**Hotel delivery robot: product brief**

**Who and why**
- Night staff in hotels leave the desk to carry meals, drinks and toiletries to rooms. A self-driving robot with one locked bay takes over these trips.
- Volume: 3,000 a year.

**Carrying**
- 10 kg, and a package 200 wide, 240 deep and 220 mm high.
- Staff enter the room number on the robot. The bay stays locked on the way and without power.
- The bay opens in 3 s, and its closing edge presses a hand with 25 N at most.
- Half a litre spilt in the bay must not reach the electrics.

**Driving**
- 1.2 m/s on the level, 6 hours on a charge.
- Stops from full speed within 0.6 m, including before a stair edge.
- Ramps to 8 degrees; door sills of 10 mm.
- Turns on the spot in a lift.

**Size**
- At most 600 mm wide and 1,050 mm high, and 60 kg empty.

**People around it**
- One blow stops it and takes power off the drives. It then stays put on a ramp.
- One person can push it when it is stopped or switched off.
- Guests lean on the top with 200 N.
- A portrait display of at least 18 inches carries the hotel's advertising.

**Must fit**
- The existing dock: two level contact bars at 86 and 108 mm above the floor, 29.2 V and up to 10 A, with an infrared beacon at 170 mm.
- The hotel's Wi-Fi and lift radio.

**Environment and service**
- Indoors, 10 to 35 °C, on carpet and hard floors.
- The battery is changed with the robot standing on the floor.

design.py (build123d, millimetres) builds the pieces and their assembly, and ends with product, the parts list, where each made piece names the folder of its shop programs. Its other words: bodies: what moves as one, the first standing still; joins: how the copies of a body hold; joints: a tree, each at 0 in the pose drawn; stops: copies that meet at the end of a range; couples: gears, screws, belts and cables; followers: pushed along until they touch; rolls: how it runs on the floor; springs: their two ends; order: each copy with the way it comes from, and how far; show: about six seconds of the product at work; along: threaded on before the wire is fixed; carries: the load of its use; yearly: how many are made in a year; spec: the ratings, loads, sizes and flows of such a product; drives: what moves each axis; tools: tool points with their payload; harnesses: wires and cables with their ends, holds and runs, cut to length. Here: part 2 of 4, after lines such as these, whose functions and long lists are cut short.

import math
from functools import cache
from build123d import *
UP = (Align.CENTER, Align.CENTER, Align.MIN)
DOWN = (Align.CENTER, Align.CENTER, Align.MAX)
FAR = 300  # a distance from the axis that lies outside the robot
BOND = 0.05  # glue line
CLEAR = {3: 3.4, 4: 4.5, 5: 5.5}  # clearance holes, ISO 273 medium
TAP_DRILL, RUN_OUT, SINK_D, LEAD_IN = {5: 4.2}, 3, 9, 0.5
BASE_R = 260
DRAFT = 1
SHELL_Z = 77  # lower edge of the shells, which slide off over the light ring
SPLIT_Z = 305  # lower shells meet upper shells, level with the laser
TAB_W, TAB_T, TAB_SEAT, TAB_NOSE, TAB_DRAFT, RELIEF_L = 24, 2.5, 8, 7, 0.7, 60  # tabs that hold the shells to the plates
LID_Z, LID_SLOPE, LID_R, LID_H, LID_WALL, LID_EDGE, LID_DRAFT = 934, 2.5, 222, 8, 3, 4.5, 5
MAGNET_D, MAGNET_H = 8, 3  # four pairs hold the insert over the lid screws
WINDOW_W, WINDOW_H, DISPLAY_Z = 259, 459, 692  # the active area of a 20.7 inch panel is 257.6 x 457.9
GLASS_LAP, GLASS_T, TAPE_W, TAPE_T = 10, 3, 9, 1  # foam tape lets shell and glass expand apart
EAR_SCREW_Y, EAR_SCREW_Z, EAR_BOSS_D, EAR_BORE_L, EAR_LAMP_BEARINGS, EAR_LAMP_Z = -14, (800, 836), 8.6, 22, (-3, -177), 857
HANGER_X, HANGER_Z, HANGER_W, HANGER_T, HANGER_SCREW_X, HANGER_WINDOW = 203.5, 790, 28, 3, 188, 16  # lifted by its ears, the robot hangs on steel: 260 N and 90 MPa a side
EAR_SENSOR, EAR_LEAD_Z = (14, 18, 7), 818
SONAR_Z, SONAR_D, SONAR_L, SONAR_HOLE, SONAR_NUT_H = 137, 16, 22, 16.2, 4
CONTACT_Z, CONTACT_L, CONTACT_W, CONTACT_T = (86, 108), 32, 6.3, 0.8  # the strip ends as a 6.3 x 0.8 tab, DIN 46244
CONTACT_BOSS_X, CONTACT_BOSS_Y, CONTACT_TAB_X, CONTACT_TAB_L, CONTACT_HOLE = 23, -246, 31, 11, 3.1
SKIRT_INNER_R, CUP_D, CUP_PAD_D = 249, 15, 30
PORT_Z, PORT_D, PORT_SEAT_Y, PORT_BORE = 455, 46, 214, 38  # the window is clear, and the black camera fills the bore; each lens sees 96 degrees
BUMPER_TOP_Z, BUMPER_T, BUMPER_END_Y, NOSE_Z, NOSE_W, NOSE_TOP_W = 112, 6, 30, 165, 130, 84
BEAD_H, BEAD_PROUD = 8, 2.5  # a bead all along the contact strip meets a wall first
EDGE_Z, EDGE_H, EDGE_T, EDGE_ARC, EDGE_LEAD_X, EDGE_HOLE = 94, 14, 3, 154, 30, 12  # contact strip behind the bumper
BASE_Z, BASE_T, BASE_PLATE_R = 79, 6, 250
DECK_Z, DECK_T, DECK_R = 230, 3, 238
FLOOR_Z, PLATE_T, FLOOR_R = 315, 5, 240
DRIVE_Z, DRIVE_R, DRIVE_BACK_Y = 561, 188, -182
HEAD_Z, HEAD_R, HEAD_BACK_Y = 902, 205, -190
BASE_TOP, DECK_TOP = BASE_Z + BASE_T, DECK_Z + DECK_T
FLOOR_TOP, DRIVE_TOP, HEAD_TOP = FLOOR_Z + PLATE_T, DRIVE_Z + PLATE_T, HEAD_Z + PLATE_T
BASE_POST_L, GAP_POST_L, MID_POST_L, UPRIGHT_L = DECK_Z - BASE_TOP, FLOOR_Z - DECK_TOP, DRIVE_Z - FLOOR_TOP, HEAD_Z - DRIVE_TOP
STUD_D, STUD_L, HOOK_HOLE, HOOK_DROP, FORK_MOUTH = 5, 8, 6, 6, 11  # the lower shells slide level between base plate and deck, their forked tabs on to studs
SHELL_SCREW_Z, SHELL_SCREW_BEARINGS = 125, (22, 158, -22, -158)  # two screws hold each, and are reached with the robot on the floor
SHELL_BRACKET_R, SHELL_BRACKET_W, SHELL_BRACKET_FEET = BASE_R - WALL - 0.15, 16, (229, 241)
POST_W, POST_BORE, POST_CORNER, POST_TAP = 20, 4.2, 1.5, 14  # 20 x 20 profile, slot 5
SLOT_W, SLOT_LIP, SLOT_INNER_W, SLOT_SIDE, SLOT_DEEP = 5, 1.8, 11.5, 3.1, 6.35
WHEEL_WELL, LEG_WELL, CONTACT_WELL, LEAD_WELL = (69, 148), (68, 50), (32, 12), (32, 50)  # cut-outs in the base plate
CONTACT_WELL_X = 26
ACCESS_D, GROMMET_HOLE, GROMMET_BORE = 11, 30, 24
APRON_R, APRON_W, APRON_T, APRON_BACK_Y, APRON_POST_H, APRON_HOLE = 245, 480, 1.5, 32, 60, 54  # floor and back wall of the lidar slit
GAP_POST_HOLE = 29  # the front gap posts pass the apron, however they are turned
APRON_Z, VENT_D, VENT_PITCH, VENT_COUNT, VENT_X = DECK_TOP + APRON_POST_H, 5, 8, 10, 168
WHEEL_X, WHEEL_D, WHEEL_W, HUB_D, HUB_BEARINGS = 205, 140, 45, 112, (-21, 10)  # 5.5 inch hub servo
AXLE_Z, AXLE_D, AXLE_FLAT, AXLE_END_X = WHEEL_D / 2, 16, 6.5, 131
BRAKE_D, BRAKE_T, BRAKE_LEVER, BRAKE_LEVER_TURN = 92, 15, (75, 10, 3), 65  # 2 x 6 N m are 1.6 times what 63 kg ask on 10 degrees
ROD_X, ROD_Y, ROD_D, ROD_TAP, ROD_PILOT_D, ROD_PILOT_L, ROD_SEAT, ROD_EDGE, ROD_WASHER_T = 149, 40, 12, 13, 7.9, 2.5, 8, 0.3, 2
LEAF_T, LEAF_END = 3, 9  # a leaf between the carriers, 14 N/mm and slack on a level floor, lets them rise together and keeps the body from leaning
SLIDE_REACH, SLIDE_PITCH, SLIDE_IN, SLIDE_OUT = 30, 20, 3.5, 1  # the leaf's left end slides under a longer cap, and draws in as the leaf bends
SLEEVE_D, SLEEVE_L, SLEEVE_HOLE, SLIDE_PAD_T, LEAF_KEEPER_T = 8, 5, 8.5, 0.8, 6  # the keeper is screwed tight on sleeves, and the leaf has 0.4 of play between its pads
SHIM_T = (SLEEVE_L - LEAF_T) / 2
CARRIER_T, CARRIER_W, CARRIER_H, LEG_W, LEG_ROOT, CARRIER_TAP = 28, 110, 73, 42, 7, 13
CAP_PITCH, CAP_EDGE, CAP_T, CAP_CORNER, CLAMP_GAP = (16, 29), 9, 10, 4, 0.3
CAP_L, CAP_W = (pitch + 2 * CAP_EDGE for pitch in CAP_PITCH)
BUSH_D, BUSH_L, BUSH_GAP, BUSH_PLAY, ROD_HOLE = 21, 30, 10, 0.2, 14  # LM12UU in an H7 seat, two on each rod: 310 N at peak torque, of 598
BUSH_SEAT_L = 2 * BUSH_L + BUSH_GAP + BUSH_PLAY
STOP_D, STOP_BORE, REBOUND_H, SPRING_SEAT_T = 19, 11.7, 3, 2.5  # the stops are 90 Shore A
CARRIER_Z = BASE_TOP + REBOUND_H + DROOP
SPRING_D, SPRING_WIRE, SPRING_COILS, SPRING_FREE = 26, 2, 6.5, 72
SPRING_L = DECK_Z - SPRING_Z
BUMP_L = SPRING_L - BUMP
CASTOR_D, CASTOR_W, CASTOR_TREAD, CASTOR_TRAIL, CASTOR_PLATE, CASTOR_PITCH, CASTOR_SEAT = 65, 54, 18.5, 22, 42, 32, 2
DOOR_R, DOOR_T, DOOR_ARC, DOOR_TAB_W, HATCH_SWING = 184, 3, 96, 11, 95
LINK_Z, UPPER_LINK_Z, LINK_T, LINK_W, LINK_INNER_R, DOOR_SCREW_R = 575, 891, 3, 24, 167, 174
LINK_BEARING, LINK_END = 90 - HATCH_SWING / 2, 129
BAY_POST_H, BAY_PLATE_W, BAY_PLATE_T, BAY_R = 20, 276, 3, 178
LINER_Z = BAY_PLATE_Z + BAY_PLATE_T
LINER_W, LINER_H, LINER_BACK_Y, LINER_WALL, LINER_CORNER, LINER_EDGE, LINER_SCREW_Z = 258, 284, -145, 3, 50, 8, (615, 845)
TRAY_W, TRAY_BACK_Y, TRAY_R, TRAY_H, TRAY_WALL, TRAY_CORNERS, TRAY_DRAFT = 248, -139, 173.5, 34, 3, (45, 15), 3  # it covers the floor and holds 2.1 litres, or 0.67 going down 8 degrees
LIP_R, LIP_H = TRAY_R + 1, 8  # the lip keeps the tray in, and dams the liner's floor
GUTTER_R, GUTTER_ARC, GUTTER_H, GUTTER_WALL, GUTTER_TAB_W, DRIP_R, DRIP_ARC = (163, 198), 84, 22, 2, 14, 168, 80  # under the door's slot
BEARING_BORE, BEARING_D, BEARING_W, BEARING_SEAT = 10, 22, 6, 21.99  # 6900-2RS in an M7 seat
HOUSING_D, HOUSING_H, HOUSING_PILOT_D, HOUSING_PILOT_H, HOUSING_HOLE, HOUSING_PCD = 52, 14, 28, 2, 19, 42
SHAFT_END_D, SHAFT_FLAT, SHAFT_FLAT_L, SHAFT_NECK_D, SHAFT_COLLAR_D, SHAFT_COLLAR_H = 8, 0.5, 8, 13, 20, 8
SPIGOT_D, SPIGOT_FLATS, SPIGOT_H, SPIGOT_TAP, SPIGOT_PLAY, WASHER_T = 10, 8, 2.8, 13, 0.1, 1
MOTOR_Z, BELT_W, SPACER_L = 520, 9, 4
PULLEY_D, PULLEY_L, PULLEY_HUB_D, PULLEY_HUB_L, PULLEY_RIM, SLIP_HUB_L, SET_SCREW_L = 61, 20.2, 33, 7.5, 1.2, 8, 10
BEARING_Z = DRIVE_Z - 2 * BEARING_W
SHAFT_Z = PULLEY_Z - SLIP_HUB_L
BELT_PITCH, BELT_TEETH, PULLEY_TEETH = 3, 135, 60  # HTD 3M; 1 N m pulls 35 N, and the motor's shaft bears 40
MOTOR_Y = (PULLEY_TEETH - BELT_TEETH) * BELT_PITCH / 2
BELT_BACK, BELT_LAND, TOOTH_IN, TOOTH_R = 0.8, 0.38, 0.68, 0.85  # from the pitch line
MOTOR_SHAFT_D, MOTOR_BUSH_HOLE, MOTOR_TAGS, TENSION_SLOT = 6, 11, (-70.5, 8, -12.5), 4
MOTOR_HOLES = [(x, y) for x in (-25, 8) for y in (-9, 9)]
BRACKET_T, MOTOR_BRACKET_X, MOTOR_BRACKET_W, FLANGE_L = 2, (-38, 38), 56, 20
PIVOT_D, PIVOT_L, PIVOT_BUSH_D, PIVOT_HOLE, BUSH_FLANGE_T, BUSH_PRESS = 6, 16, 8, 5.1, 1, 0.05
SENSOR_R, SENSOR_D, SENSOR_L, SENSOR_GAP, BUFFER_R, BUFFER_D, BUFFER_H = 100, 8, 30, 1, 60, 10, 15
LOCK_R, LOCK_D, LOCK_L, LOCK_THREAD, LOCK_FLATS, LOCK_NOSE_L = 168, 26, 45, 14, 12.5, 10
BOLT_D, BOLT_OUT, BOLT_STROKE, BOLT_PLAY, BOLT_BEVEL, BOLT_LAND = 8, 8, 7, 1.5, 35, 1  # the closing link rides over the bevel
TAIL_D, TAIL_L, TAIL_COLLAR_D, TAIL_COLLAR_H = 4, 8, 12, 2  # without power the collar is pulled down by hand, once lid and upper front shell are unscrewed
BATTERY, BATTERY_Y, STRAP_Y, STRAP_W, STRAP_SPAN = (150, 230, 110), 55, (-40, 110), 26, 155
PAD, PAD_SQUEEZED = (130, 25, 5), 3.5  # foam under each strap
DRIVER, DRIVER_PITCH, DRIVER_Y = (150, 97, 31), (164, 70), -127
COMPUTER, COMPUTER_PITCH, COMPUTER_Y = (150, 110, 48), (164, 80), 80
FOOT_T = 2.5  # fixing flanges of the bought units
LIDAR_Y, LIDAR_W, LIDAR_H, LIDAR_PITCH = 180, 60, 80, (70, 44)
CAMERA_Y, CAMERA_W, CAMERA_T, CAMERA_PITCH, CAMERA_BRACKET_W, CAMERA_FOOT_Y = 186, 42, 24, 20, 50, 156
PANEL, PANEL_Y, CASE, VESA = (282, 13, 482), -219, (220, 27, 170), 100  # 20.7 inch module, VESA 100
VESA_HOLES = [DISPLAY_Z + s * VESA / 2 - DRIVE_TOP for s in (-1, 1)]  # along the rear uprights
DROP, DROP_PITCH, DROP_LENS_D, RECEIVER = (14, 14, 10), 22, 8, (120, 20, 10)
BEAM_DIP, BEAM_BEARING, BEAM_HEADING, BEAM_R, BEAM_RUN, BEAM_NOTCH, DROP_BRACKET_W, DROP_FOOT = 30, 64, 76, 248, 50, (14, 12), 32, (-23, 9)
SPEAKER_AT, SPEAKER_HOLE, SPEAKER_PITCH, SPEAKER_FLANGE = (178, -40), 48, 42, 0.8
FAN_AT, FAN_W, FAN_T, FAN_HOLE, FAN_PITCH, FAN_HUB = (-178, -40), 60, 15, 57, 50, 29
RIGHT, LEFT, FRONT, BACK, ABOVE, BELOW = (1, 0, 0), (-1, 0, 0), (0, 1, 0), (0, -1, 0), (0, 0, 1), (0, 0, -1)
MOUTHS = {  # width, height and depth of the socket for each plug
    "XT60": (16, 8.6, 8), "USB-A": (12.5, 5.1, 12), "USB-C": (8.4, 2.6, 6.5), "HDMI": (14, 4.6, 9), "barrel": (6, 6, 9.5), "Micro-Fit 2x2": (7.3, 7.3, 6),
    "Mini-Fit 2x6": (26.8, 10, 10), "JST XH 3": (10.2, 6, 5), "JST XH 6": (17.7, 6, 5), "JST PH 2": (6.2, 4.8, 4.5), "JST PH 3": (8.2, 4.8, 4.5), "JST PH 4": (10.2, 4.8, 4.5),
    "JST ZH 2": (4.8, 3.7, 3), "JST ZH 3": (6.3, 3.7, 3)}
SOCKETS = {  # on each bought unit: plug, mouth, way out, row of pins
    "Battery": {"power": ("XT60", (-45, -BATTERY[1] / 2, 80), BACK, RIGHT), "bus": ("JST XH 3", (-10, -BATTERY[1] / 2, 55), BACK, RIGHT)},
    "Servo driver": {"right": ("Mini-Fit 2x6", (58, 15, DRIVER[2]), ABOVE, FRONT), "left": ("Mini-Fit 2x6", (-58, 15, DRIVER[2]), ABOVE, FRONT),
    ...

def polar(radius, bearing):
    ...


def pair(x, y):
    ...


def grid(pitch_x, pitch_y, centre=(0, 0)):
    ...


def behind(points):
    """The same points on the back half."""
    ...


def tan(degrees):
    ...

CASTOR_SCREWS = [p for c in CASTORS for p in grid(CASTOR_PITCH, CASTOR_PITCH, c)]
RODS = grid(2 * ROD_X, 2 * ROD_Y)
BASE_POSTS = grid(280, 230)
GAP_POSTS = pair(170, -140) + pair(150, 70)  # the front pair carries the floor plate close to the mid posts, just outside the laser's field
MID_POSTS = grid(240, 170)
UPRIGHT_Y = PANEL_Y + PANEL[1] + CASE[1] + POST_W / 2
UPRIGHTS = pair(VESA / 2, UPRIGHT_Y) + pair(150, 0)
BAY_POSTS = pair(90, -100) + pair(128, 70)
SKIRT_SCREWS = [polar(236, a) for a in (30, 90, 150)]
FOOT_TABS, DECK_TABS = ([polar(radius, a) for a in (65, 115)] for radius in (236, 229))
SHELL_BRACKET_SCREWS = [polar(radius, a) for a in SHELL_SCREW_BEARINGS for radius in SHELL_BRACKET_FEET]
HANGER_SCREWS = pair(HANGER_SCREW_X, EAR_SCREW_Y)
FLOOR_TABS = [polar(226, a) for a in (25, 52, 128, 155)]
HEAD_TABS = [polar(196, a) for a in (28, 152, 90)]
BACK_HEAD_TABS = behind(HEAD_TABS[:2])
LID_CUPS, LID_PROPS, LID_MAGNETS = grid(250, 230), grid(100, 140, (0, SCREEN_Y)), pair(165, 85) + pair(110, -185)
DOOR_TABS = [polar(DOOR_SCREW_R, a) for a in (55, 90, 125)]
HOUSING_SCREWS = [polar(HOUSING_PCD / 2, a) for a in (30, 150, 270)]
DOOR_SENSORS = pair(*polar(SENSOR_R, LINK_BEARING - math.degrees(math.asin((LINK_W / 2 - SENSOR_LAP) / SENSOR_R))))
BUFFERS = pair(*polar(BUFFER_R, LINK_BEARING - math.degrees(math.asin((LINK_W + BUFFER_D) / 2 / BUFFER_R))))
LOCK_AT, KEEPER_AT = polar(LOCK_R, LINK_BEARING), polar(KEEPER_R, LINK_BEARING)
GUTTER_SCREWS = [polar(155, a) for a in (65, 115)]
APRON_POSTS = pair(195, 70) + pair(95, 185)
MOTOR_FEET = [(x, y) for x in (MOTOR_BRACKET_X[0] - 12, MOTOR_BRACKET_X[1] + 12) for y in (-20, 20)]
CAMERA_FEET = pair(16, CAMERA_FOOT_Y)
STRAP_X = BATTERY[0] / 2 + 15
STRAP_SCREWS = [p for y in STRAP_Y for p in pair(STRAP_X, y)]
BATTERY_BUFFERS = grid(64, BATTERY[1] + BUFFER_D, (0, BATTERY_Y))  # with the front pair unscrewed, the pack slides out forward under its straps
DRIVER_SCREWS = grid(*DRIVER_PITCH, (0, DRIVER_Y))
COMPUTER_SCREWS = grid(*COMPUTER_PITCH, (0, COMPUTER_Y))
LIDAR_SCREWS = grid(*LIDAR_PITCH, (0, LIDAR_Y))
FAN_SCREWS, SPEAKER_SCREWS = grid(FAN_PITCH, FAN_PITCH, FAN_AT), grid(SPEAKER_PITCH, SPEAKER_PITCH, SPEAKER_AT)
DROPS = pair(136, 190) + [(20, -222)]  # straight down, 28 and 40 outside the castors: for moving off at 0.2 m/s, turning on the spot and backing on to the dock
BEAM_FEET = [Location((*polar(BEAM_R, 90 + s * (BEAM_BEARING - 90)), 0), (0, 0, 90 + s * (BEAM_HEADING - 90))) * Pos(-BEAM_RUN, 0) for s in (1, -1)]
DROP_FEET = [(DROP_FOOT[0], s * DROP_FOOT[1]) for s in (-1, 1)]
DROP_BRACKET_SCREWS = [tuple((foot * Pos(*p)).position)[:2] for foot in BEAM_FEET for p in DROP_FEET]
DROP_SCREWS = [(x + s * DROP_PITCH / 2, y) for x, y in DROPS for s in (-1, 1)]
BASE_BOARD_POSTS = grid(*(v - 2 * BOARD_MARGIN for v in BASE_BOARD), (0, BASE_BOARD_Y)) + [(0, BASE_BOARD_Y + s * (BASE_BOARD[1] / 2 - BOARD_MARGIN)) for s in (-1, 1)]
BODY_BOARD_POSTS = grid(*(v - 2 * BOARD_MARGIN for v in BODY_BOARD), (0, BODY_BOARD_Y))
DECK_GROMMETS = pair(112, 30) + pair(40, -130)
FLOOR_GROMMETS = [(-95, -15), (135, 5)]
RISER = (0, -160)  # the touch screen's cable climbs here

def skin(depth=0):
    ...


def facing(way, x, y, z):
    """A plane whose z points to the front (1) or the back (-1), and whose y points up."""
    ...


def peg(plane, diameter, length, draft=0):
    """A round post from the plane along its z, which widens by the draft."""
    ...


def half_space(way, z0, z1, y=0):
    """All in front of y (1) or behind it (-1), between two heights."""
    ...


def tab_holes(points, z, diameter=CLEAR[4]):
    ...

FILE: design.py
def make_bumper():
    with BuildPart() as channel:  # room for the contact strip
        add(half_space(1, EDGE_Z - EDGE_H / 2 - 3, EDGE_Z + EDGE_H / 2 + 3, BUMPER_END_Y + 15))
        add(skin(-EDGE_T - 0.2), mode=Mode.INTERSECT)
    with BuildPart() as face:
        with BuildSketch(Plane.XZ.rotated((0, 0, 90 - EDGE_ARC / 2))):
            with Locations((BASE_R + BUMPER_T + BEAD_PROUD, EDGE_Z)):
                RectangleRounded(BUMPER_T, BEAD_H, BEAD_PROUD - 0.5, align=(Align.MAX, Align.CENTER))
        revolve(axis=Axis.Z, revolution_arc=EDGE_ARC)
        add(skin(-BUMPER_T))
    with BuildPart() as bumper:
        with BuildSketch(Plane.XZ.offset(-FAR)) as shape:
            right = [(FAR, SHELL_Z + 1), (FAR, BUMPER_TOP_Z), (NOSE_W / 2, BUMPER_TOP_Z), (NOSE_TOP_W / 2, NOSE_Z)]
            Polygon(*right, *((-x, z) for x, z in reversed(right)), align=None)
            fillet(shape.vertices().filter_by(lambda v: abs(v.X) < NOSE_W), 10)
            with Locations((0, SONAR_Z)):
                Circle(SONAR_D / 2 + 3, mode=Mode.SUBTRACT)
        extrude(amount=FAR - BUMPER_END_Y)
        add(face.part, mode=Mode.INTERSECT)
        add([skin(-BOND), channel.part], mode=Mode.SUBTRACT)
    return bumper.part


# ======== Frame

def pierce(*patterns):
    """Cuts round holes from the open sketch. Each pattern is (points, diameter); a tapped hole has its thread's size."""
    for points, diameter in patterns:
        with Locations(*points):
            Circle(diameter / 2, mode=Mode.SUBTRACT)


def relieve(points):
    """Notches the open sketch behind the seat of each shell tab, where the tab thickens."""
    with Locations(*[(x, y + math.copysign(TAB_NOSE + RELIEF_L / 2, y)) for x, y in points]):
        RectangleRounded(TAB_W + 4, RELIEF_L, 1.5, mode=Mode.SUBTRACT)


def disc(radius, back_y):
    """Starts the open sketch with a disc that is cut off straight at the back."""
    Circle(radius)
    with Locations((0, back_y)):
        Rectangle(2 * FAR, FAR, align=(Align.CENTER, Align.MAX), mode=Mode.SUBTRACT)


def tapped_hole(plane, size, depth):
    """A blind thread along the plane's z, with the drill's run-out and point."""
    core, drilled = TAP_DRILL[size] / 2, depth + RUN_OUT
    with BuildPart() as hole:
        with BuildSketch(Plane.XZ):
            Polygon((0, 0), (size / 2, 0), (size / 2, depth), (core, depth), (core, drilled), (0, drilled + core * tan(31)), align=None)
        revolve(axis=Axis.Z)
    return hole.part.moved(plane.location)


def make_base_plate():
    skirt_screws, studs = SKIRT_SCREWS + behind(SKIRT_SCREWS), FOOT_TABS + behind(FOOT_TABS)
    with BuildPart() as plate:
        with BuildSketch():
            Circle(BASE_PLATE_R)
            with BuildSketch(mode=Mode.SUBTRACT) as wells:
                with Locations((ROD_X + CARRIER_T / 2, 0)):
                    Rectangle(*WHEEL_WELL, align=(Align.MIN, Align.CENTER))
                    Rectangle(*LEG_WELL, align=(Align.MAX, Align.CENTER))
                fillet(wells.vertices(), 4)
                mirror(about=Plane.YZ)
                with Locations(*pair(CONTACT_WELL_X, -BASE_PLATE_R)):
                    RectangleRounded(CONTACT_WELL[0], 2 * CONTACT_WELL[1], 6)
                with Locations((-CONTACT_WELL_X, -BASE_PLATE_R)):
                    RectangleRounded(LEAD_WELL[0], 2 * LEAD_WELL[1], 6)
            relieve(studs)
            pierce((RODS, ROD_SEAT), (BASE_POSTS, CLEAR[5]), (DROPS, ACCESS_D), (studs, STUD_D),
                   (CASTOR_SCREWS + skirt_screws + SHELL_BRACKET_SCREWS + STRAP_SCREWS + DRIVER_SCREWS + BATTERY_BUFFERS, 4), (DROP_SCREWS, 3))
        extrude(amount=BASE_T)
    return plate.part


def make_deck():
    studs = DECK_TABS + behind(DECK_TABS)
    with BuildPart() as plate:
        with BuildSketch():
            Circle(DECK_R)
            relieve(studs)
            pierce((RODS, ROD_SEAT), (BASE_POSTS + GAP_POSTS, CLEAR[5]), (DECK_GROMMETS, GROMMET_HOLE),
                   (studs, STUD_D), (APRON_POSTS, 4), (LIDAR_SCREWS + BASE_BOARD_POSTS, 3))
        extrude(amount=DECK_T)
    return plate.part


def make_floor_plate():
    with BuildPart() as plate:
        with BuildSketch():
            Circle(FLOOR_R)
            with Locations(*BEAM_FEET), Locations((BEAM_NOTCH[1], 0)):
                RectangleRounded(BEAM_RUN, BEAM_NOTCH[0], 3, align=(Align.MIN, Align.CENTER), mode=Mode.SUBTRACT)
            pierce((GAP_POSTS + MID_POSTS, CLEAR[5]), (FLOOR_GROMMETS, GROMMET_HOLE), ([SPEAKER_AT], SPEAKER_HOLE), ([FAN_AT], FAN_HOLE), (FLOOR_TABS + behind(FLOOR_TABS), STUD_D),
                   (COMPUTER_SCREWS + CAMERA_FEET + FAN_SCREWS + DROP_BRACKET_SCREWS, 4), (BODY_BOARD_POSTS + SPEAKER_SCREWS, 3))
        extrude(amount=PLATE_T)
    return plate.part


def front_sector(inner, outer, arc, inset=0):
    """A part of a ring, with its middle at the front."""
    apex = inset / math.sin(math.radians(arc / 2))
    with BuildSketch() as sector:
        Circle(outer - inset)
        Circle(inner + inset, mode=Mode.SUBTRACT)
        with Locations((0, apex)):
            Polygon((0, 0), polar(2 * FAR, 90 - arc / 2), polar(2 * FAR, 90 + arc / 2), align=None, mode=Mode.INTERSECT)
    return sector.sketch


def make_drive_plate():
    with BuildPart() as plate:
        with BuildSketch():
            disc(DRIVE_R, DRIVE_BACK_Y)
            add(front_sector(DRIP_R, FAR, DRIP_ARC), mode=Mode.SUBTRACT)
            with BuildSketch(mode=Mode.SUBTRACT):  # two flats turn the bolt's bevel toward the closing link
                with Locations(LOCK_AT):
                    Circle(LOCK_THREAD / 2 + 0.15)
                    Rectangle(LOCK_FLATS + 0.3, LOCK_D, rotation=LINK_BEARING, mode=Mode.INTERSECT)
            pierce(([(0, 0)], HOUSING_PILOT_D + 0.2), (HOUSING_SCREWS, CLEAR[4]), (MID_POSTS + UPRIGHTS, CLEAR[5]), ([RISER], GROMMET_HOLE),
                   (DOOR_SENSORS, SENSOR_D), (BAY_POSTS + BUFFERS + GUTTER_SCREWS + [(x, y + MOTOR_Y) for x, y in MOTOR_FEET], 4))
        extrude(amount=PLATE_T)
    return plate.part


def make_bay_plate():
    with BuildPart() as plate:
        with BuildSketch():
            disc(BAY_R, LINER_BACK_Y)
            Rectangle(BAY_PLATE_W, 2 * FAR, mode=Mode.INTERSECT)
        extrude(amount=BAY_PLATE_T)
        with Locations(*[(x, y, BAY_PLATE_T) for x, y in [*BAY_POSTS, KEEPER_AT]]):
            CounterSinkHole(CLEAR[4] / 2, SINK_D / 2, counter_sink_angle=90)
    return plate.part


def make_head_plate():
    with BuildPart() as plate:
        with BuildSketch():
            disc(HEAD_R, HEAD_BACK_Y)
            Rectangle(2 * (HANGER_X - 2 * HANGER_T - 0.5), 2 * FAR, mode=Mode.INTERSECT)
            relieve(HEAD_TABS + BACK_HEAD_TABS)
            pierce(([(0, 0)], PIVOT_BUSH_D), (UPRIGHTS, CLEAR[5]), (DOOR_TABS, ACCESS_D), ([RISER], GROMMET_HOLE), (HEAD_TABS + BACK_HEAD_TABS + LID_CUPS, 4), (HANGER_SCREWS, 5))
        extrude(amount=PLATE_T)
    return plate.part


def slot_outline():
    """One T-slot of the profile, on the side toward +y, from right to left."""
    right = [(SLOT_W / 2, 0), (SLOT_W / 2, SLOT_LIP), (SLOT_INNER_W / 2, SLOT_LIP), (SLOT_INNER_W / 2, SLOT_SIDE), (SLOT_W / 2, SLOT_DEEP)]
    return [(x, POST_W / 2 - depth) for x, depth in right + [(-x, depth) for x, depth in reversed(right)]]


def post(length, cross_holes=()):
    """A length of slotted profile, tapped M5 at both ends."""
    with BuildPart() as bar:
        with BuildSketch():
            RectangleRounded(POST_W, POST_W, POST_CORNER)
            with PolarLocations(0, 4):
                Polygon(*reversed(slot_outline()), align=None, mode=Mode.SUBTRACT)
            Circle(POST_BORE / 2, mode=Mode.SUBTRACT)
        extrude(amount=length)
        with Locations((0, 0, 0), (0, 0, length)):
            Cylinder(5 / 2, 2 * POST_TAP, mode=Mode.SUBTRACT)
        for z in cross_holes:
            add(peg(facing(1, 0, -POST_W, z), CLEAR[4], 2 * POST_W), mode=Mode.SUBTRACT)
    return bar.part


def make_base_post():
    return post(BASE_POST_L)


def make_gap_post():
    return post(GAP_POST_L)


def make_mid_post():
    return post(MID_POST_L)


def make_side_upright():
    return post(UPRIGHT_L)


def make_rear_upright():
    return post(UPRIGHT_L, VESA_HOLES)


def bent_strip(line, width, thickness):
    """A strip whose middle follows the line in XZ, bent at one thickness inside."""
    with BuildPart() as strip:
        with BuildLine(Plane.XZ) as middle:
            FilletPolyline(*line, radius=1.5 * thickness)
        with BuildSketch(Plane(middle.line @ 0, (0, 1, 0), middle.line % 0)):
            Rectangle(width, thickness)
        sweep()
    return strip.part


def hat(left, right, foot_z, crown_z, foot_l=FLANGE_L):
    return [(left - foot_l, foot_z), (left, foot_z), (left, crown_z), (right, crown_z), (right, foot_z), (right + foot_l, foot_z)]


STRAP_LINE = hat(-STRAP_SPAN / 2, STRAP_SPAN / 2, BRACKET_T / 2, BATTERY[2] + PAD_SQUEEZED + BRACKET_T / 2)
MOTOR_BRACKET_LINE = hat(*MOTOR_BRACKET_X, DRIVE_Z - MOTOR_Z - BRACKET_T / 2, BRACKET_T / 2)
CAMERA_BRACKET_LINE = [(CAMERA_FOOT_Y - CAMERA_Y - 10, BRACKET_T / 2), (-BRACKET_T / 2, BRACKET_T / 2), (-BRACKET_T / 2, PORT_Z - FLOOR_TOP + CAMERA_W / 2)]
CONTACT_LINE = [(-CONTACT_TAB_X, CONTACT_TAB_L), *hat((CONTACT_T - CONTACT_L) / 2, (CONTACT_L - CONTACT_T) / 2, CONTACT_T / 2, -BASE_R - CONTACT_BOSS_Y - CONTACT_T / 2,
                                                      CONTACT_TAB_X - (CONTACT_L - CONTACT_T) / 2)]
APRON_LINE = [(APRON_BACK_Y + APRON_T / 2, FLOOR_Z - APRON_Z - 1), (APRON_BACK_Y + APRON_T / 2, APRON_T / 2), (APRON_R + 1, APRON_T / 2)]
HANGER_LINE = [(HANGER_X - HANGER_T / 2, HANGER_Z - HEAD_TOP), (HANGER_X - HANGER_T / 2, HANGER_T / 2), (HANGER_SCREW_X - 10, HANGER_T / 2)]
SHELL_BRACKET_LINE = [(SHELL_BRACKET_FEET[0] - 7, BRACKET_T / 2), (SHELL_BRACKET_R - BRACKET_T / 2, BRACKET_T / 2), (SHELL_BRACKET_R - BRACKET_T / 2, SHELL_SCREW_Z - BASE_TOP + 8)]
DROP_SEAT = Plane((0, 0, SPLIT_Z + BEAM_RUN * tan(BEAM_DIP) - FLOOR_TOP), BACK, (-1, 0, tan(BEAM_DIP)))  # on its bracket; the beam leaves along -z
DROP_LEAF = (DROP_SEAT.location * Pos(0, DROP[1] / 2 + 2, -BRACKET_T / 2)).position
DROP_BRACKET_LINE = [(DROP_FOOT[0] - 8, BRACKET_T / 2), (DROP_LEAF.X - (DROP_LEAF.Z - BRACKET_T / 2) * tan(BEAM_DIP), BRACKET_T / 2), (DROP_LEAF.X, DROP_LEAF.Z)]

def make_lidar_apron():
    """Shuts the lidar slit off from the power compartment; x points to the front. Sound and the fan's air pass the holes in its wall."""
    with BuildPart() as apron:
        add(bent_strip(APRON_LINE, APRON_W, APRON_T))
        Cylinder(APRON_R, FAR, mode=Mode.INTERSECT)
        with Locations((LIDAR_Y, 0)):
            Hole(APRON_HOLE / 2)
        with Locations(*[(y, x) for x, y in GAP_POSTS[2:]]):
            Hole(GAP_POST_HOLE / 2)
        with Locations(*[(y, x) for x, y in APRON_POSTS]):
            Hole(CLEAR[4] / 2)
        with Locations(Plane.YZ), Locations(*pair(VENT_X, SPLIT_Z - APRON_Z)), GridLocations(VENT_PITCH, 0, VENT_COUNT, 1):
            Hole(VENT_D / 2)
    return apron.part


def make_drop_bracket(drilled=True):
    with BuildPart() as bracket:
        add(bent_strip(DROP_BRACKET_LINE, DROP_BRACKET_W, BRACKET_T))
        with Locations(*DROP_FEET):
            Hole(CLEAR[4] / 2)
        with Locations(DROP_SEAT):
            Hole(DROP_LENS_D / 2 + 0.25)
            if drilled:
                with Locations(*pair(DROP_PITCH / 2, 0)):
                    Hole(3 / 2)
    return bracket.part


def make_ear_hanger():
    """Ties an ear's two screws to the top of the head plate, which is z = 0. The ear's wires pass its windows."""
    with BuildPart() as hanger:
        add(bent_strip(HANGER_LINE, HANGER_W, HANGER_T))
        with Locations((HANGER_SCREW_X, 0)):
            Hole(CLEAR[5] / 2)
        for heights, diameter in ((EAR_SCREW_Z, CLEAR[4]), ((EAR_LEAD_Z, EAR_LAMP_Z), HANGER_WINDOW)):
            with Locations(Plane.YZ.offset(HANGER_X)), Locations(*[(0, z - HEAD_TOP) for z in heights]):
                Hole(diameter / 2)
    return hanger.part


def make_shell_bracket(drilled=True):
    """Stands on the base plate and takes a lower shell's screw; x runs out from the robot's axis."""
    with BuildPart() as bracket:
        add(bent_strip(SHELL_BRACKET_LINE, SHELL_BRACKET_W, BRACKET_T))
        with Locations(*[(radius, 0) for radius in SHELL_BRACKET_FEET]):
            Hole(CLEAR[4] / 2)
        if drilled:
            with Locations(Plane.YZ.offset(SHELL_BRACKET_R)), Locations((0, SHELL_SCREW_Z - BASE_TOP)):
                Hole(4 / 2)
    return bracket.part


def make_battery_strap():
    with BuildPart() as strap:
        add(bent_strip(STRAP_LINE, STRAP_W, BRACKET_T))
        with Locations(*pair(STRAP_X, 0)):
            Hole(CLEAR[4] / 2)
    return strap.part


def make_camera_bracket():
    with BuildPart() as bracket:
        add(bent_strip(CAMERA_BRACKET_LINE, CAMERA_BRACKET_W, BRACKET_T))
        with Locations(*[(y - CAMERA_Y, x) for x, y in CAMERA_FEET]):
            Hole(CLEAR[4] / 2)
        with Locations(Plane.YZ), Locations(*pair(CAMERA_PITCH / 2, PORT_Z - FLOOR_TOP)):
            Hole(CLEAR[3] / 2)
    return bracket.part


def make_charge_contact():
    with BuildPart() as contact:
        add(bent_strip(CONTACT_LINE, CONTACT_W, CONTACT_T))
        with Locations(*pair(CONTACT_BOSS_X, 0)):
            Hole(CONTACT_HOLE / 2)
    return contact.part


# ======== Suspension

LEG_Z = CLAMP_GAP - AXLE_FLAT  # heights on the carrier count from the axle
WING_Z = CARRIER_Z - AXLE_Z


def make_wheel_carrier():
    """A T that slides on two rods; the motor's axle lies in the saddle at its foot."""
    with BuildPart() as carrier:
        with BuildSketch(Plane.YZ) as tee:
            right = [(LEG_W / 2, LEG_Z), (LEG_W / 2, WING_Z), (CARRIER_W / 2, WING_Z), (CARRIER_W / 2, WING_Z + CARRIER_H)]
            Polygon(*right, *((-y, z) for y, z in reversed(right)), align=None)
            fillet(tee.vertices().group_by(Axis.Y)[1].sort_by(Axis.X)[1:3], LEG_ROOT)
            Circle(AXLE_D / 2, mode=Mode.SUBTRACT)
            Rectangle(AXLE_D, AXLE_D, align=(Align.CENTER, Align.MAX), mode=Mode.SUBTRACT)
        extrude(amount=CARRIER_T / 2, both=True)
        with Locations(*[(0, y, WING_Z + CARRIER_H) for y in (-ROD_Y, ROD_Y)]):  # the bushes stand on the floor of the seat, and the spring's washer shuts them in
            CounterBoreHole(ROD_HOLE / 2, BUSH_D / 2, BUSH_SEAT_L)
        chamfer(carrier.edges().filter_by(GeomType.CIRCLE).group_by(Axis.Z)[-1], LEAD_IN)
        add([tapped_hole(Plane((x, y, LEG_Z)), 5, CARRIER_TAP) for x, y in grid(*CAP_PITCH)], mode=Mode.SUBTRACT)
    return carrier.part


def make_axle_cap():
    with BuildPart() as cap:
        with BuildSketch():
            RectangleRounded(CAP_L, CAP_W, CAP_CORNER)
            pierce((grid(*CAP_PITCH), CLEAR[5]))
        extrude(amount=CAP_T)
    return cap.part


CAP_SCREWS, LEAF_SCREWS = ([(ROD_X + way * CAP_PITCH[0] / 2, s * CAP_PITCH[1] / 2) for s in (-1, 1)] for way in (1, -1))
SLIDE_SCREWS = [(x - SLIDE_PITCH, y) for x, y in LEAF_SCREWS]
SLEEVES = LEAF_SCREWS + SLIDE_SCREWS


def on_cap(points):
    """The same points, counted from the carrier's middle."""
    return [(x - ROD_X, y) for x, y in points]


def make_long_axle_cap():
    """The left cap reaches inward over the leaf's sliding end, and is tapped there for the keeper."""
    with BuildPart() as cap:
        with BuildSketch():
            with Locations((-SLIDE_REACH / 2, 0)):
                RectangleRounded(CAP_L + SLIDE_REACH, CAP_W, CAP_CORNER)
            pierce((grid(*CAP_PITCH), CLEAR[5]), (on_cap(SLIDE_SCREWS), 5))
        extrude(amount=CAP_T)
    return cap.part


def make_roll_leaf():
    """Clamped under the right axle cap; its slotted left end is held level but slides lengthwise. It bears 280 MPa when one wheel lifts."""
    with BuildPart() as leaf:
        with BuildSketch():
            RectangleRounded(2 * (LEAF_SCREWS[0][0] + LEAF_END), CAP_W, CAP_CORNER)
            pierce((LEAF_SCREWS, CLEAR[5]))
            with Locations(*behind(SLEEVES)), Locations(((SLIDE_OUT - SLIDE_IN) / 2, 0)):
                SlotOverall(SLEEVE_D + SLIDE_IN + SLIDE_OUT, SLEEVE_HOLE, mode=Mode.SUBTRACT)
            with Locations(*behind(LEAF_SCREWS)):  # the outer slots run out at the tip
                Rectangle(LEAF_END, SLEEVE_HOLE, align=(Align.MAX, Align.CENTER), mode=Mode.SUBTRACT)
        extrude(amount=LEAF_T)
    return leaf.part


def make_leaf_shim():
    """Sets the leaf's clamped end level with its sliding end."""
    with BuildPart() as shim:
        with BuildSketch():
            RectangleRounded(2 * LEAF_END, CAP_W, CAP_CORNER)
            pierce(([(0, y) for _, y in LEAF_SCREWS], CLEAR[5]))
        extrude(amount=SHIM_T)
    return shim.part


def slide_plate(hole, thickness):
    """Covers the long cap from its inner end to the heads of its outer screws."""
    with BuildPart() as plate:
        with BuildSketch():
            with Locations((-(SLIDE_REACH + CAP_PITCH[0]) / 2, 0)):
                RectangleRounded(SLIDE_REACH + 2 * CAP_EDGE, CAP_W, CAP_CORNER)
            pierce((on_cap(SLEEVES), hole))
        extrude(amount=thickness)
    return plate.part


def make_leaf_keeper():
    return slide_plate(CLEAR[5], LEAF_KEEPER_T)


def make_slide_pad():
    """One lies on the keeper and one on the leaf, captive on the four sleeves. They run dry."""
    return slide_plate(SLEEVE_HOLE, SLIDE_PAD_T)


def make_guide_rod():
    """Its pilots stand in reamed holes of base plate and deck."""
    with BuildPart() as rod:
        with Locations((0, 0, BASE_POST_L / 2)):
            Cylinder(ROD_D / 2, BASE_POST_L)
            chamfer(rod.edges().filter_by(GeomType.CIRCLE), ROD_EDGE)
            Cylinder(ROD_PILOT_D / 2, BASE_POST_L + 2 * ROD_PILOT_L)
        rims = rod.edges().filter_by(GeomType.CIRCLE).sort_by(Axis.Z)
        chamfer([rims[0], rims[-1]], LEAD_IN)
        add([tapped_hole(end.offset(-ROD_PILOT_L), 5, ROD_TAP) for end in (Plane.XY, -Plane.XY.offset(BASE_POST_L))], mode=Mode.SUBTRACT)
    return rod.part


def tube(outside, inside, length):
    with BuildPart() as sleeve:
        with BuildSketch():
            Circle(outside / 2)
            Circle(inside / 2, mode=Mode.SUBTRACT)
        extrude(amount=length)
    return sleeve.part


def make_spring():
    return tube(SPRING_D, SPRING_D - 2 * SPRING_WIRE, SPRING_L)


def make_rebound_ring():
    return tube(STOP_D, STOP_BORE, REBOUND_H)


def make_bump_stop():
    return tube(STOP_D, STOP_BORE, BUMP_L)


# ======== Bay and hatch

def make_hatch_door(drilled=True):
    low, high = LINK_Z - TAB_T, UPPER_LINK_Z + LINK_T
    with BuildPart() as door:
        with BuildSketch(Plane.XY.offset(low), Plane.XY.offset(high)):  # tabs for the two links
            with Locations(*[(x, y + 20) for x, y in DOOR_TABS]):
                SlotCenterToCenter(40, DOOR_TAB_W, rotation=90)
            Circle(DOOR_R - 1, mode=Mode.INTERSECT)
        extrude(amount=TAB_T)
        with BuildSketch(Plane.XY.offset(low)):
            Circle(DOOR_R)
            Circle(DOOR_R - DOOR_T, mode=Mode.SUBTRACT)
            Polygon((0, 0), polar(FAR, 90 - DOOR_ARC / 2), polar(FAR, 90 + DOOR_ARC / 2), align=None, mode=Mode.INTERSECT)
        extrude(amount=high + TAB_T - low)
        if drilled:
            add(tab_holes(DOOR_TABS, low, CLEAR[3]) + tab_holes(DOOR_TABS, high, CLEAR[3]), mode=Mode.SUBTRACT)
    return door.part


def link_outline():
    """A hub, one spoke, and an arc along the door."""
    outer, edge = DOOR_R - DOOR_T - 0.5, LINK_W / 2
    with BuildSketch() as link:
        Circle(outer)
        Circle(LINK_INNER_R, mode=Mode.SUBTRACT)
        Polygon((0, 0), polar(FAR, LINK_BEARING), polar(FAR, LINK_END), align=None, mode=Mode.INTERSECT)
        Rectangle(FAR, LINK_W, rotation=LINK_BEARING, align=(Align.MIN, Align.CENTER))
        Circle(outer, mode=Mode.INTERSECT)
        Circle(edge + 3)
        fillet(link.vertices().sort_by_distance((*polar(LINK_INNER_R, LINK_BEARING + 4), 0))[0], 30)
    return link.sketch


def make_lower_link():
    with BuildPart() as link:
        with BuildSketch():
            add(link_outline())
            with BuildSketch(mode=Mode.SUBTRACT):
                Circle(SPIGOT_D / 2)
                Rectangle(SPIGOT_FLATS, 2 * SPIGOT_D, mode=Mode.INTERSECT)
            pierce((DOOR_TABS, 3), ([LOCK_AT], BOLT_D + 2 * BOLT_PLAY))
        extrude(amount=LINK_T)
    return link.part


def make_upper_link():
    with BuildPart() as link:
        with BuildSketch():
            add(link_outline())
            pierce(([(0, 0)], PIVOT_HOLE), (DOOR_TABS, 3))
        extrude(amount=LINK_T)
    return link.part


SHAFT_STEPS = [  # diameter, and the height at which it ends: pulley seat, bearing seat, neck, collar, spigot
    (SHAFT_END_D - 0.02, BEARING_Z + 0.3 - SHAFT_Z), (BEARING_BORE + 0.01, DRIVE_Z - SHAFT_Z), (SHAFT_NECK_D, LINK_Z - SHAFT_COLLAR_H - SHAFT_Z),
    (SHAFT_COLLAR_D, LINK_Z - SHAFT_Z), (SPIGOT_D - SPIGOT_PLAY, LINK_Z + SPIGOT_H - SHAFT_Z)]


def make_hatch_shaft():
    with BuildPart() as shaft:
        low = 0
        for diameter, high in SHAFT_STEPS:
            with Locations((0, 0, low)):
                Cylinder(diameter / 2, high - low, align=UP)
            low = high
        rims = shaft.edges().filter_by(GeomType.CIRCLE).group_by(Axis.Z)
        chamfer([rims[0][0], rims[1].sort_by(SortBy.RADIUS)[-1], rims[-1][0]], LEAD_IN)
        with Locations(*[(x, y, SHAFT_STEPS[3][1]) for x, y in pair((SPIGOT_FLATS - SPIGOT_PLAY + SPIGOT_D) / 2, 0)]):
            Box(SPIGOT_D, SPIGOT_D, SPIGOT_H, align=UP, mode=Mode.SUBTRACT)
        with Locations((SHAFT_END_D - SHAFT_FLAT, 0, 0)):
            Box(SHAFT_END_D, SHAFT_END_D, SHAFT_FLAT_L, align=UP, mode=Mode.SUBTRACT)
        add(tapped_hole(-Plane.XY.offset(low), 5, SPIGOT_TAP), mode=Mode.SUBTRACT)
    return shaft.part


def make_bearing_housing():
    """Hangs under the drive plate, which is z = 0."""
    with BuildPart() as housing:
        Cylinder(HOUSING_D / 2, HOUSING_H, align=DOWN)
        Cylinder(HOUSING_PILOT_D / 2, HOUSING_PILOT_H, align=UP)
        with Locations((0, 0, HOUSING_PILOT_H)):
            CounterBoreHole(HOUSING_HOLE / 2, BEARING_SEAT / 2, HOUSING_PILOT_H + 2 * BEARING_W)
        chamfer(housing.edges().group_by(Axis.Z)[-1], LEAD_IN)
        with Locations(*HOUSING_SCREWS):
            Hole(4 / 2)
    return housing.part


def make_motor_bracket():
    """Slots in its feet let the belt be tightened."""
    with BuildPart() as bracket:
        add(bent_strip(MOTOR_BRACKET_LINE, MOTOR_BRACKET_W, BRACKET_T))
        with BuildSketch():
            Circle(MOTOR_BUSH_HOLE / 2)
            with Locations(*MOTOR_HOLES):
                Circle(CLEAR[3] / 2)
            with Locations(*MOTOR_FEET):
                SlotCenterToCenter(TENSION_SLOT, CLEAR[4], rotation=90)
        extrude(amount=DRIVE_Z - MOTOR_Z, mode=Mode.SUBTRACT)
    return bracket.part


@cache
def liner_body(depth=0):
    """The bay, open to the front. It leans by its draft, so that the floor lies level."""
    length = 350
    grow = length * tan(DRAFT)
    with BuildPart() as body:
        with BuildSketch(facing(-1, 0, length, LINER_H / 2)):
            Rectangle(LINER_W + 2 * (grow - depth), LINER_H + 2 * (grow - depth))
        extrude(amount=length - depth, taper=DRAFT)
        fillet(body.edges().filter_by(Axis.Z).group_by(Axis.Y)[0], LINER_CORNER - depth)
        fillet(body.edges().filter_by(lambda e: e.center().Y < length - 1 and abs(e.center().Z - LINER_H / 2) > 1), LINER_EDGE - depth)
    return body.part.moved(Location((0, LINER_BACK_Y, LINER_Z), (DRAFT, 0, 0)))


LINER_SEATS = [facing(1, x, UPRIGHT_Y + POST_W / 2, z) for x, _ in UPRIGHTS[:2] for z in LINER_SCREW_Z]


def liner_cups(depth=0):
    return [peg(seat.offset(depth), CUP_D + 1 - 2 * depth, 25, 3) for seat in LINER_SEATS]


def make_bay_liner():
    with BuildPart() as liner:
        add([liner_body(), *liner_cups()])
        add([liner_body(LINER_WALL), *liner_cups(TAB_T)], mode=Mode.SUBTRACT)
        add([peg(seat, CLEAR[4], TAB_T, 3) for seat in LINER_SEATS], mode=Mode.SUBTRACT)
        Cylinder(BAY_R, LID_Z, align=UP, mode=Mode.INTERSECT)
    return liner.part


def make_bay_lip():
    with BuildPart() as lip:
        with BuildSketch(Plane.XY.offset(LINER_Z)):
            add(front_sector(LIP_R, LIP_R + LINER_WALL, 120))
        extrude(amount=LINER_WALL + LIP_H)
        add(liner_body(LINER_WALL + BOND), mode=Mode.INTERSECT)
    return lip.part


def gutter_body(depth=0):
    with BuildPart() as body:
        with BuildSketch() as plan:
            add(front_sector(*GUTTER_R, GUTTER_ARC, depth))
            fillet(plan.vertices(), 7 - depth)
        extrude(amount=depth - GUTTER_H, taper=TRAY_DRAFT)
        fillet(body.edges().group_by(Axis.Z)[0], 1.5 * GUTTER_WALL - depth)
    return body.part


def make_drip_gutter():
    """Hangs under the drive plate, which is z = 0, and catches what falls between door and sill."""
    with BuildPart() as gutter:
        with BuildSketch():
            for x, y in GUTTER_SCREWS:
                with Locations(Location((x, y, 0), (0, 0, math.degrees(math.atan2(y, x)))) * Pos(3, 0)):
                    RectangleRounded(GUTTER_TAB_W + 6, GUTTER_TAB_W, 4)
        extrude(amount=-GUTTER_WALL)
        add(gutter_body())
        add(gutter_body(GUTTER_WALL), mode=Mode.SUBTRACT)
        with Locations(*GUTTER_SCREWS):
            Hole(CLEAR[4] / 2)
    return gutter.part


def tray_body(depth=0):
    with BuildPart() as body:
        with BuildSketch(Plane.XY.offset(TRAY_H)) as plan:
            disc(TRAY_R - depth, TRAY_BACK_Y + depth)
            Rectangle(TRAY_W - 2 * depth, -TRAY_BACK_Y - depth, align=(Align.CENTER, Align.MAX))
            Rectangle(TRAY_W - 2 * depth, 2 * FAR, mode=Mode.INTERSECT)
            fillet(plan.vertices().group_by(Axis.Y)[-1], TRAY_CORNERS[1] - depth)
            fillet(plan.vertices().group_by(Axis.Y)[0], TRAY_CORNERS[0] - depth)
        extrude(amount=depth - TRAY_H, taper=TRAY_DRAFT)
        fillet(body.edges().group_by(Axis.Z)[0], 2 * TRAY_WALL - depth)
    return body.part


def make_spill_tray():
    with BuildPart() as tray:
        add(tray_body())
        add(tray_body(TRAY_WALL), mode=Mode.SUBTRACT)
    return tray.part


# ======== Bought units, drawn to their outer sizes

def turned(*profile):
    """A body of revolution from (radius, height) corners."""
    with BuildPart() as body:
        with BuildSketch(Plane.XZ):
            Polygon(*profile, align=None)
        revolve(axis=Axis.Z)
    return body.part


def make_hub_stator():
    """Axle, wound core and encoder board of the hub servo. z runs outward along the axle from the wheel's middle."""
    inner, shoulder = AXLE_END_X - WHEEL_X, ROD_X + CAP_PITCH[0] / 2 + CAP_EDGE - WHEEL_X
    with BuildPart() as stator:
        add(turned((4, inner), (AXLE_D / 2, inner), (AXLE_D / 2, shoulder), (8.5, shoulder), (8.5, -11), (22, -11), (22, -9.5), (11, -9.5), (11, -3), (32, -3),
                   (32, 3), (11, 3), (11, 10), (8.5, 10), (8.5, 20), (0, 20), (0, inner + 1), (4, inner + 1)))
        with BuildSketch():
            Circle(35)
            Circle(30, mode=Mode.SUBTRACT)
            with PolarLocations(41, 24):
                Rectangle(14, 7)
        extrude(amount=10, both=True)
        with Locations((AXLE_FLAT + AXLE_D / 2, 0, inner)):
            Box(AXLE_D, AXLE_D, shoulder - inner, align=UP, mode=Mode.SUBTRACT)
    return stator.part


def make_hub_brake():
    """What stands out of the hub, on the axle. Its release lever, for the workshop, is one piece with it"""
    with BuildPart() as brake:
        Cylinder(BRAKE_D / 2, BRAKE_T, align=DOWN)
        chamfer(brake.edges().group_by(Axis.Z)[0], 1)
        with Locations((0, 0, -BRAKE_T / 2)):
            Box(*BRAKE_LEVER, rotation=(0, 0, BRAKE_LEVER_TURN), align=(Align.MIN, Align.CENTER, Align.CENTER))
        Hole(8.5)
    return brake.part


def make_hub_bearing():
    return tube(35, 17.1, 10)  # 6003-2RS


def make_hub_rotor():
    half = WHEEL_W / 2
    with BuildPart() as rotor:
        add(turned((9, -half), (HUB_D / 2, -half), (HUB_D / 2, half), (0, half), (0, 20.5), (14, 20.5), (14, 20), (17.5, 20), (17.5, 11), (21, 11), (21, 19), (52, 19),
                   (52, -19), (21, -19), (21, -12), (17.5, -12), (17.5, -21), (9, -21)))
        with PolarLocations(51, 20):  # ten pole pairs
            Box(4, 13, 20)
    return rotor.part


def make_tyre():
    with BuildPart() as tyre:
        Cylinder(WHEEL_D / 2, WHEEL_W)
        fillet(tyre.edges().filter_by(GeomType.CIRCLE), 9)
        Hole(HUB_D / 2)
    return tyre.part


CASTOR_AXLE = Location((CASTOR_TRAIL, 0, CASTOR_D / 2 - BASE_Z), (90, 0, 0))


def make_castor_mount():
    with BuildPart() as mount:
        with BuildSketch():
            RectangleRounded(CASTOR_PLATE, CASTOR_PLATE, 4)
            pierce((grid(CASTOR_PITCH, CASTOR_PITCH), 5))
        extrude(amount=-CASTOR_SEAT)
        Cylinder(15, 9, align=DOWN)  # ball race
        Cylinder(4, 36, align=DOWN)
    return mount.part


def make_castor_hood():
    gap = CASTOR_W - 2 * CASTOR_TREAD
    with BuildPart() as hood:
        with BuildSketch(Plane(CASTOR_AXLE)):
            Circle(CASTOR_D / 2 + 3)
            Rectangle(2 * CASTOR_D, 2 * CASTOR_D, rotation=35, align=(Align.CENTER, Align.MAX), mode=Mode.SUBTRACT)
        extrude(amount=CASTOR_W / 2 - 0.5, both=True)
        fillet(hood.edges().filter_by(GeomType.CIRCLE), 1.5)
        with Locations((0, 0, -9.2)):
            Cylinder(10, CASTOR_D / 2, align=DOWN)
        with Locations(CASTOR_AXLE):
            Cylinder(18, gap)
            with Locations((0, 0, -(gap + CASTOR_TREAD) / 2), (0, 0, (gap + CASTOR_TREAD) / 2)):
                Cylinder(CASTOR_D / 2 + 1, CASTOR_TREAD, mode=Mode.SUBTRACT)
            Cylinder(3, CASTOR_W - 8)
        Cylinder(4.1, 36.2, align=DOWN, mode=Mode.SUBTRACT)
    return hood.part


def make_castor_wheel(side):
    inner, outer = CASTOR_W / 2 - CASTOR_TREAD + 0.3, CASTOR_W / 2
    with BuildPart() as wheel:
        disc = turned((3.1, inner), (CASTOR_D / 2, inner), (CASTOR_D / 2, outer), (21.6, outer), (21.6, outer - 1.5), (7.2, outer - 1.5), (7.2, outer), (0, outer), (0, outer - 3.9), (3.1, outer - 3.9))
        add(disc.moved(Location(CASTOR_AXLE.position, (-90 * side, 0, 0))))
        fillet(wheel.edges().filter_by(GeomType.CIRCLE).group_by(SortBy.RADIUS)[-1], 2.5)
    return wheel.part


def flanged_bush(bore, outside, length, flange):
    inside, seat, end = bore / 2 + 0.03, (outside + BUSH_PRESS) / 2, BUSH_FLANGE_T - length
    return turned((inside, end), (seat - 0.3, end), (seat, end + 0.5), (seat, 0), (flange / 2, 0), (flange / 2, BUSH_FLANGE_T), (inside, BUSH_FLANGE_T))


def make_guide_bush():
    with BuildPart() as bush:
        add(tube(BUSH_D - 0.01, ROD_D + 0.04, BUSH_L))
        chamfer(bush.edges().filter_by(GeomType.CIRCLE), 0.4)
    return bush.part


def make_bush_spacer():
    return tube(BUSH_D - 1, 16, BUSH_GAP)


def make_leaf_sleeve():
    return tube(SLEEVE_D, 5.3, SLEEVE_L)


def make_spring_seat():
    return tube(28, 15, SPRING_SEAT_T)  # ISO 7089 M14


def make_pivot_bush():
    return flanged_bush(PIVOT_D, PIVOT_BUSH_D, PLATE_T + BUSH_FLANGE_T, 12)


def make_hatch_gearbox():
    with BuildPart() as gearbox:
        with BuildSketch():
            with Locations((-8.5, 0)):
                RectangleRounded(46, 32, 3)
        extrude(amount=-25)
        Cylinder(5, 0.8, align=UP)
        Hole(MOTOR_SHAFT_D / 2 + 0.05)
        with Locations(*MOTOR_HOLES):
            Hole(3 / 2, 5)
    return gearbox.part


def make_hatch_motor():
    flange = Plane((-31.5, 0, MOTOR_TAGS[2]), z_dir=LEFT)
    with BuildPart() as motor:
        add(peg(flange, 24.4, 31))
        fillet(motor.faces().sort_by(Axis.X)[0].edges(), 1.5)
        add(peg(flange, 9.8, 33.4))  # rear bearing
    return motor.part


def make_hatch_motor_tags():
    with BuildPart() as tags:
        with Locations(*[(MOTOR_TAGS[0], s * MOTOR_TAGS[1], MOTOR_TAGS[2]) for s in (-1, 1)]):
            Box(8, 0.5, 2.8, align=(Align.MIN, Align.CENTER, Align.CENTER))
    return tags.part


def make_hatch_motor_shaft():
    with BuildPart() as shaft:
        with Locations((0, 0, 14)):
            Cylinder(MOTOR_SHAFT_D / 2, 39, align=DOWN)
            chamfer(shaft.edges().filter_by(GeomType.CIRCLE), 0.4)
            with Locations((MOTOR_SHAFT_D - SHAFT_FLAT, 0)):
                Box(MOTOR_SHAFT_D, MOTOR_SHAFT_D, 11, align=DOWN, mode=Mode.SUBTRACT)
    return shaft.part


PITCH_R = PULLEY_TEETH * BELT_PITCH / (2 * math.pi)


def pulley(bore, hub_length):
    face = PULLEY_L - PULLEY_HUB_L
    with BuildPart() as wheel:
        with BuildSketch(Plane.XY.offset(hub_length)):
            Circle(PITCH_R - BELT_LAND)
            with PolarLocations(PITCH_R - TOOTH_IN, PULLEY_TEETH, start_angle=90):
                Circle(TOOTH_R + 0.1, mode=Mode.SUBTRACT)
        extrude(amount=face)
        with Locations((0, 0, hub_length), (0, 0, hub_length + face - PULLEY_RIM)):
            Cylinder(PULLEY_D / 2, PULLEY_RIM, align=UP)
        Cylinder(PULLEY_HUB_D / 2, hub_length, align=UP)
        Hole(bore / 2)
        add([peg(Plane((0, 0, PULLEY_HUB_L / 2), z_dir=way), 5, PULLEY_HUB_D) for way in (RIGHT, FRONT)], mode=Mode.SUBTRACT)
    return wheel.part


def make_motor_pulley():
    return pulley(MOTOR_SHAFT_D, PULLEY_HUB_L)


def make_hatch_pulley():
    with BuildPart() as wheel:
        add(pulley(SHAFT_END_D, PULLEY_HUB_L + SLIP_HUB_L))
        with Locations((0, 0, PULLEY_HUB_L)):  # the nut that sets the slip torque
            add(make_nut(PULLEY_HUB_D, 41, 5))
    return wheel.part


def belt_loop(grow):
    with BuildSketch() as loop:
        with Locations((0, MOTOR_Y / 2)):
            SlotCenterToCenter(-MOTOR_Y, 2 * (PITCH_R + grow), rotation=90)
    return loop.sketch


def make_belt():
    cord = belt_loop(0).wire()
    first = cord.param_at_point((0, PITCH_R, 0))
    stations = [(first + k / BELT_TEETH) % 1 for k in range(BELT_TEETH)]
    with BuildPart() as belt:
        with BuildSketch():
            add(belt_loop(BELT_BACK))
            add(belt_loop(-BELT_LAND), mode=Mode.SUBTRACT)
            with Locations(*[cord @ u + Vector(0, 0, TOOTH_IN).cross(cord % u) for u in stations]):
                Circle(TOOTH_R)
        extrude(amount=BELT_W / 2, both=True)
    return belt.part


def make_bearing_inner_ring():
    return tube(13.8, BEARING_BORE, BEARING_W)


def make_bearing_outer_ring():
    return tube(BEARING_D, 14.4, BEARING_W)


def make_spacer():
    return tube(SHAFT_NECK_D, SHAFT_END_D + 0.2, SPACER_L)


def make_buffer():
    return turned((0, -PLATE_T), (2, -PLATE_T), (2, 0), (BUFFER_D / 2, 0), (BUFFER_D / 2, BUFFER_H - 1), (BUFFER_D / 2 - 1, BUFFER_H), (0, BUFFER_H))


def make_door_sensor():
    with BuildPart() as sensor:
        Cylinder(SENSOR_D / 2, SENSOR_L, align=DOWN)
        chamfer(sensor.edges().filter_by(GeomType.CIRCLE), 0.5)
    return sensor.part

def make_lock_body():
    bore, floor, tail = BOLT_D / 2 + 0.05, -LOCK_L / 2 - BOLT_STROKE, TAIL_D / 2 + 0.1
    with BuildPart() as body:
        add(turned((tail, -LOCK_L), (LOCK_D / 2, -LOCK_L), (LOCK_D / 2, 0), (LOCK_THREAD / 2, 0), (LOCK_THREAD / 2, LOCK_NOSE_L), (bore, LOCK_NOSE_L), (bore, floor), (tail, floor)))
        with Locations(*pair((LOCK_FLATS + LOCK_THREAD) / 2, 0)):
            Box(LOCK_THREAD, LOCK_THREAD, LOCK_NOSE_L, align=UP, mode=Mode.SUBTRACT)
    return body.part


def make_lock_bolt():
    tip, collar = LOCK_NOSE_L + BOLT_OUT, -LOCK_L - TAIL_L
    with BuildPart() as bolt:
        add(turned((0, collar - TAIL_COLLAR_H), (TAIL_COLLAR_D / 2, collar - TAIL_COLLAR_H), (TAIL_COLLAR_D / 2, collar), (TAIL_D / 2, collar),
                   (TAIL_D / 2, -LOCK_L / 2), (BOLT_D / 2, -LOCK_L / 2), (BOLT_D / 2, tip), (0, tip)))
        split(bisect_by=Plane((0, BOLT_LAND - BOLT_D / 2, tip), RIGHT, (0, tan(BOLT_BEVEL), 1)), keep=Keep.BOTTOM)
    return bolt.part


def cut_sockets(unit):
    """Cuts the mouths of a unit's sockets from the open part."""
    for plug, at, out, row in SOCKETS[unit].values():
        with Locations(Plane(at, row, out)):
            Box(*MOUTHS[plug], align=DOWN, mode=Mode.SUBTRACT)
            if plug == "XT60":
                with GridLocations(7.2, 0, 2, 1):
                    Cylinder(1.75, MOUTHS[plug][2], align=DOWN)


def flanged_case(size, pitch, screw):
    """A box on a flange with four holes."""
    with BuildPart() as case:
        with BuildSketch():
            RectangleRounded(pitch[0] + 3 * screw, size[1], 3)
            pierce((grid(*pitch), CLEAR[screw]))
        extrude(amount=FOOT_T)
        with BuildSketch():
            RectangleRounded(*size[:2], 2)
        extrude(amount=size[2])
    return case.part


def make_battery():
    with BuildPart() as pack:
        Box(*BATTERY, align=UP)
        fillet(pack.edges(), 4)
        cut_sockets("Battery")
    return pack.part


def make_battery_pad():
    with BuildPart() as pad:
        Box(*PAD, align=DOWN)
    return pad.part


def make_servo_driver():
    with BuildPart() as driver:
        add(flanged_case(DRIVER, DRIVER_PITCH, 4))
        with Locations((0, 22, DRIVER[2])), GridLocations(6, 0, 11, 1):  # cooling fins
            Box(3.5, 44, 6, align=DOWN, mode=Mode.SUBTRACT)
        cut_sockets("Servo driver")
    return driver.part


def make_computer():
    with BuildPart() as computer:
        add(flanged_case(COMPUTER, COMPUTER_PITCH, 4))
        with Locations((0, 0, COMPUTER[2])), GridLocations(8, 0, 15, 1):  # cooling fins
            Box(5, COMPUTER[1], 10, align=DOWN, mode=Mode.SUBTRACT)
        with Locations((-67, 40, COMPUTER[2]), (67, 40, COMPUTER[2]), (-67, 0, COMPUTER[2])):  # Wi-Fi, 4G and lift radio aerials
            Cone(5, 3.5, 105, align=UP)
        cut_sockets("Computer")
    return computer.part


def make_lidar():
    with BuildPart() as lidar:
        add(flanged_case((LIDAR_W, LIDAR_W, LIDAR_H / 2), LIDAR_PITCH, 3))
        with Locations((0, 0, LIDAR_H / 2)):
            Cone(LIDAR_W / 2 - 2, LIDAR_W / 2 - 6, LIDAR_H / 2, align=UP)
        fillet(lidar.edges().group_by(Axis.Z)[-1], 2)
        cut_sockets("Lidar")
    return lidar.part


def make_depth_camera():
    with BuildPart() as camera:
        with BuildSketch():
            RectangleRounded(CAMERA_W, CAMERA_W, 6)
        extrude(amount=CAMERA_T)
        with Locations(*pair(CAMERA_PITCH / 2, 0)):
            Hole(3 / 2, 5)
        with Locations((0, 0, CAMERA_T)), Locations(*pair(8, 0)):  # the two lenses
            Hole(3, 1)
        cut_sockets("Depth camera")
    return camera.part


def make_display_panel():
    with BuildPart() as panel:
        Box(*PANEL, align=(Align.CENTER, Align.MAX, Align.CENTER))
    return panel.part


def make_display_case():
    with BuildPart() as case:
        Box(*CASE, align=(Align.CENTER, Align.MIN, Align.CENTER))
        fillet(case.edges().filter_by(Axis.Y), 5)
        add([peg(facing(-1, x, CASE[1], z), 4, 8) for x, z in grid(VESA, VESA)], mode=Mode.SUBTRACT)
        cut_sockets("Display case")
    return case.part


def make_display_glass():
    with BuildPart() as glass:
        Box(WINDOW_W + 2 * GLASS_LAP, GLASS_T, WINDOW_H + 2 * GLASS_LAP, align=(Align.CENTER, Align.MIN, Align.CENTER))
    return glass.part


def make_glass_tape():
    with BuildPart() as tape:
        with BuildSketch(Plane.XZ):
            Rectangle(WINDOW_W + 2 * GLASS_LAP, WINDOW_H + 2 * GLASS_LAP)
            offset(amount=-TAPE_W, mode=Mode.SUBTRACT)
        extrude(amount=TAPE_T, dir=FRONT)
    return tape.part


def make_magnet():
    with BuildPart() as magnet:
        Cylinder(MAGNET_D / 2, MAGNET_H, align=UP)
        chamfer(magnet.edges().filter_by(GeomType.CIRCLE), 0.15)
    return magnet.part
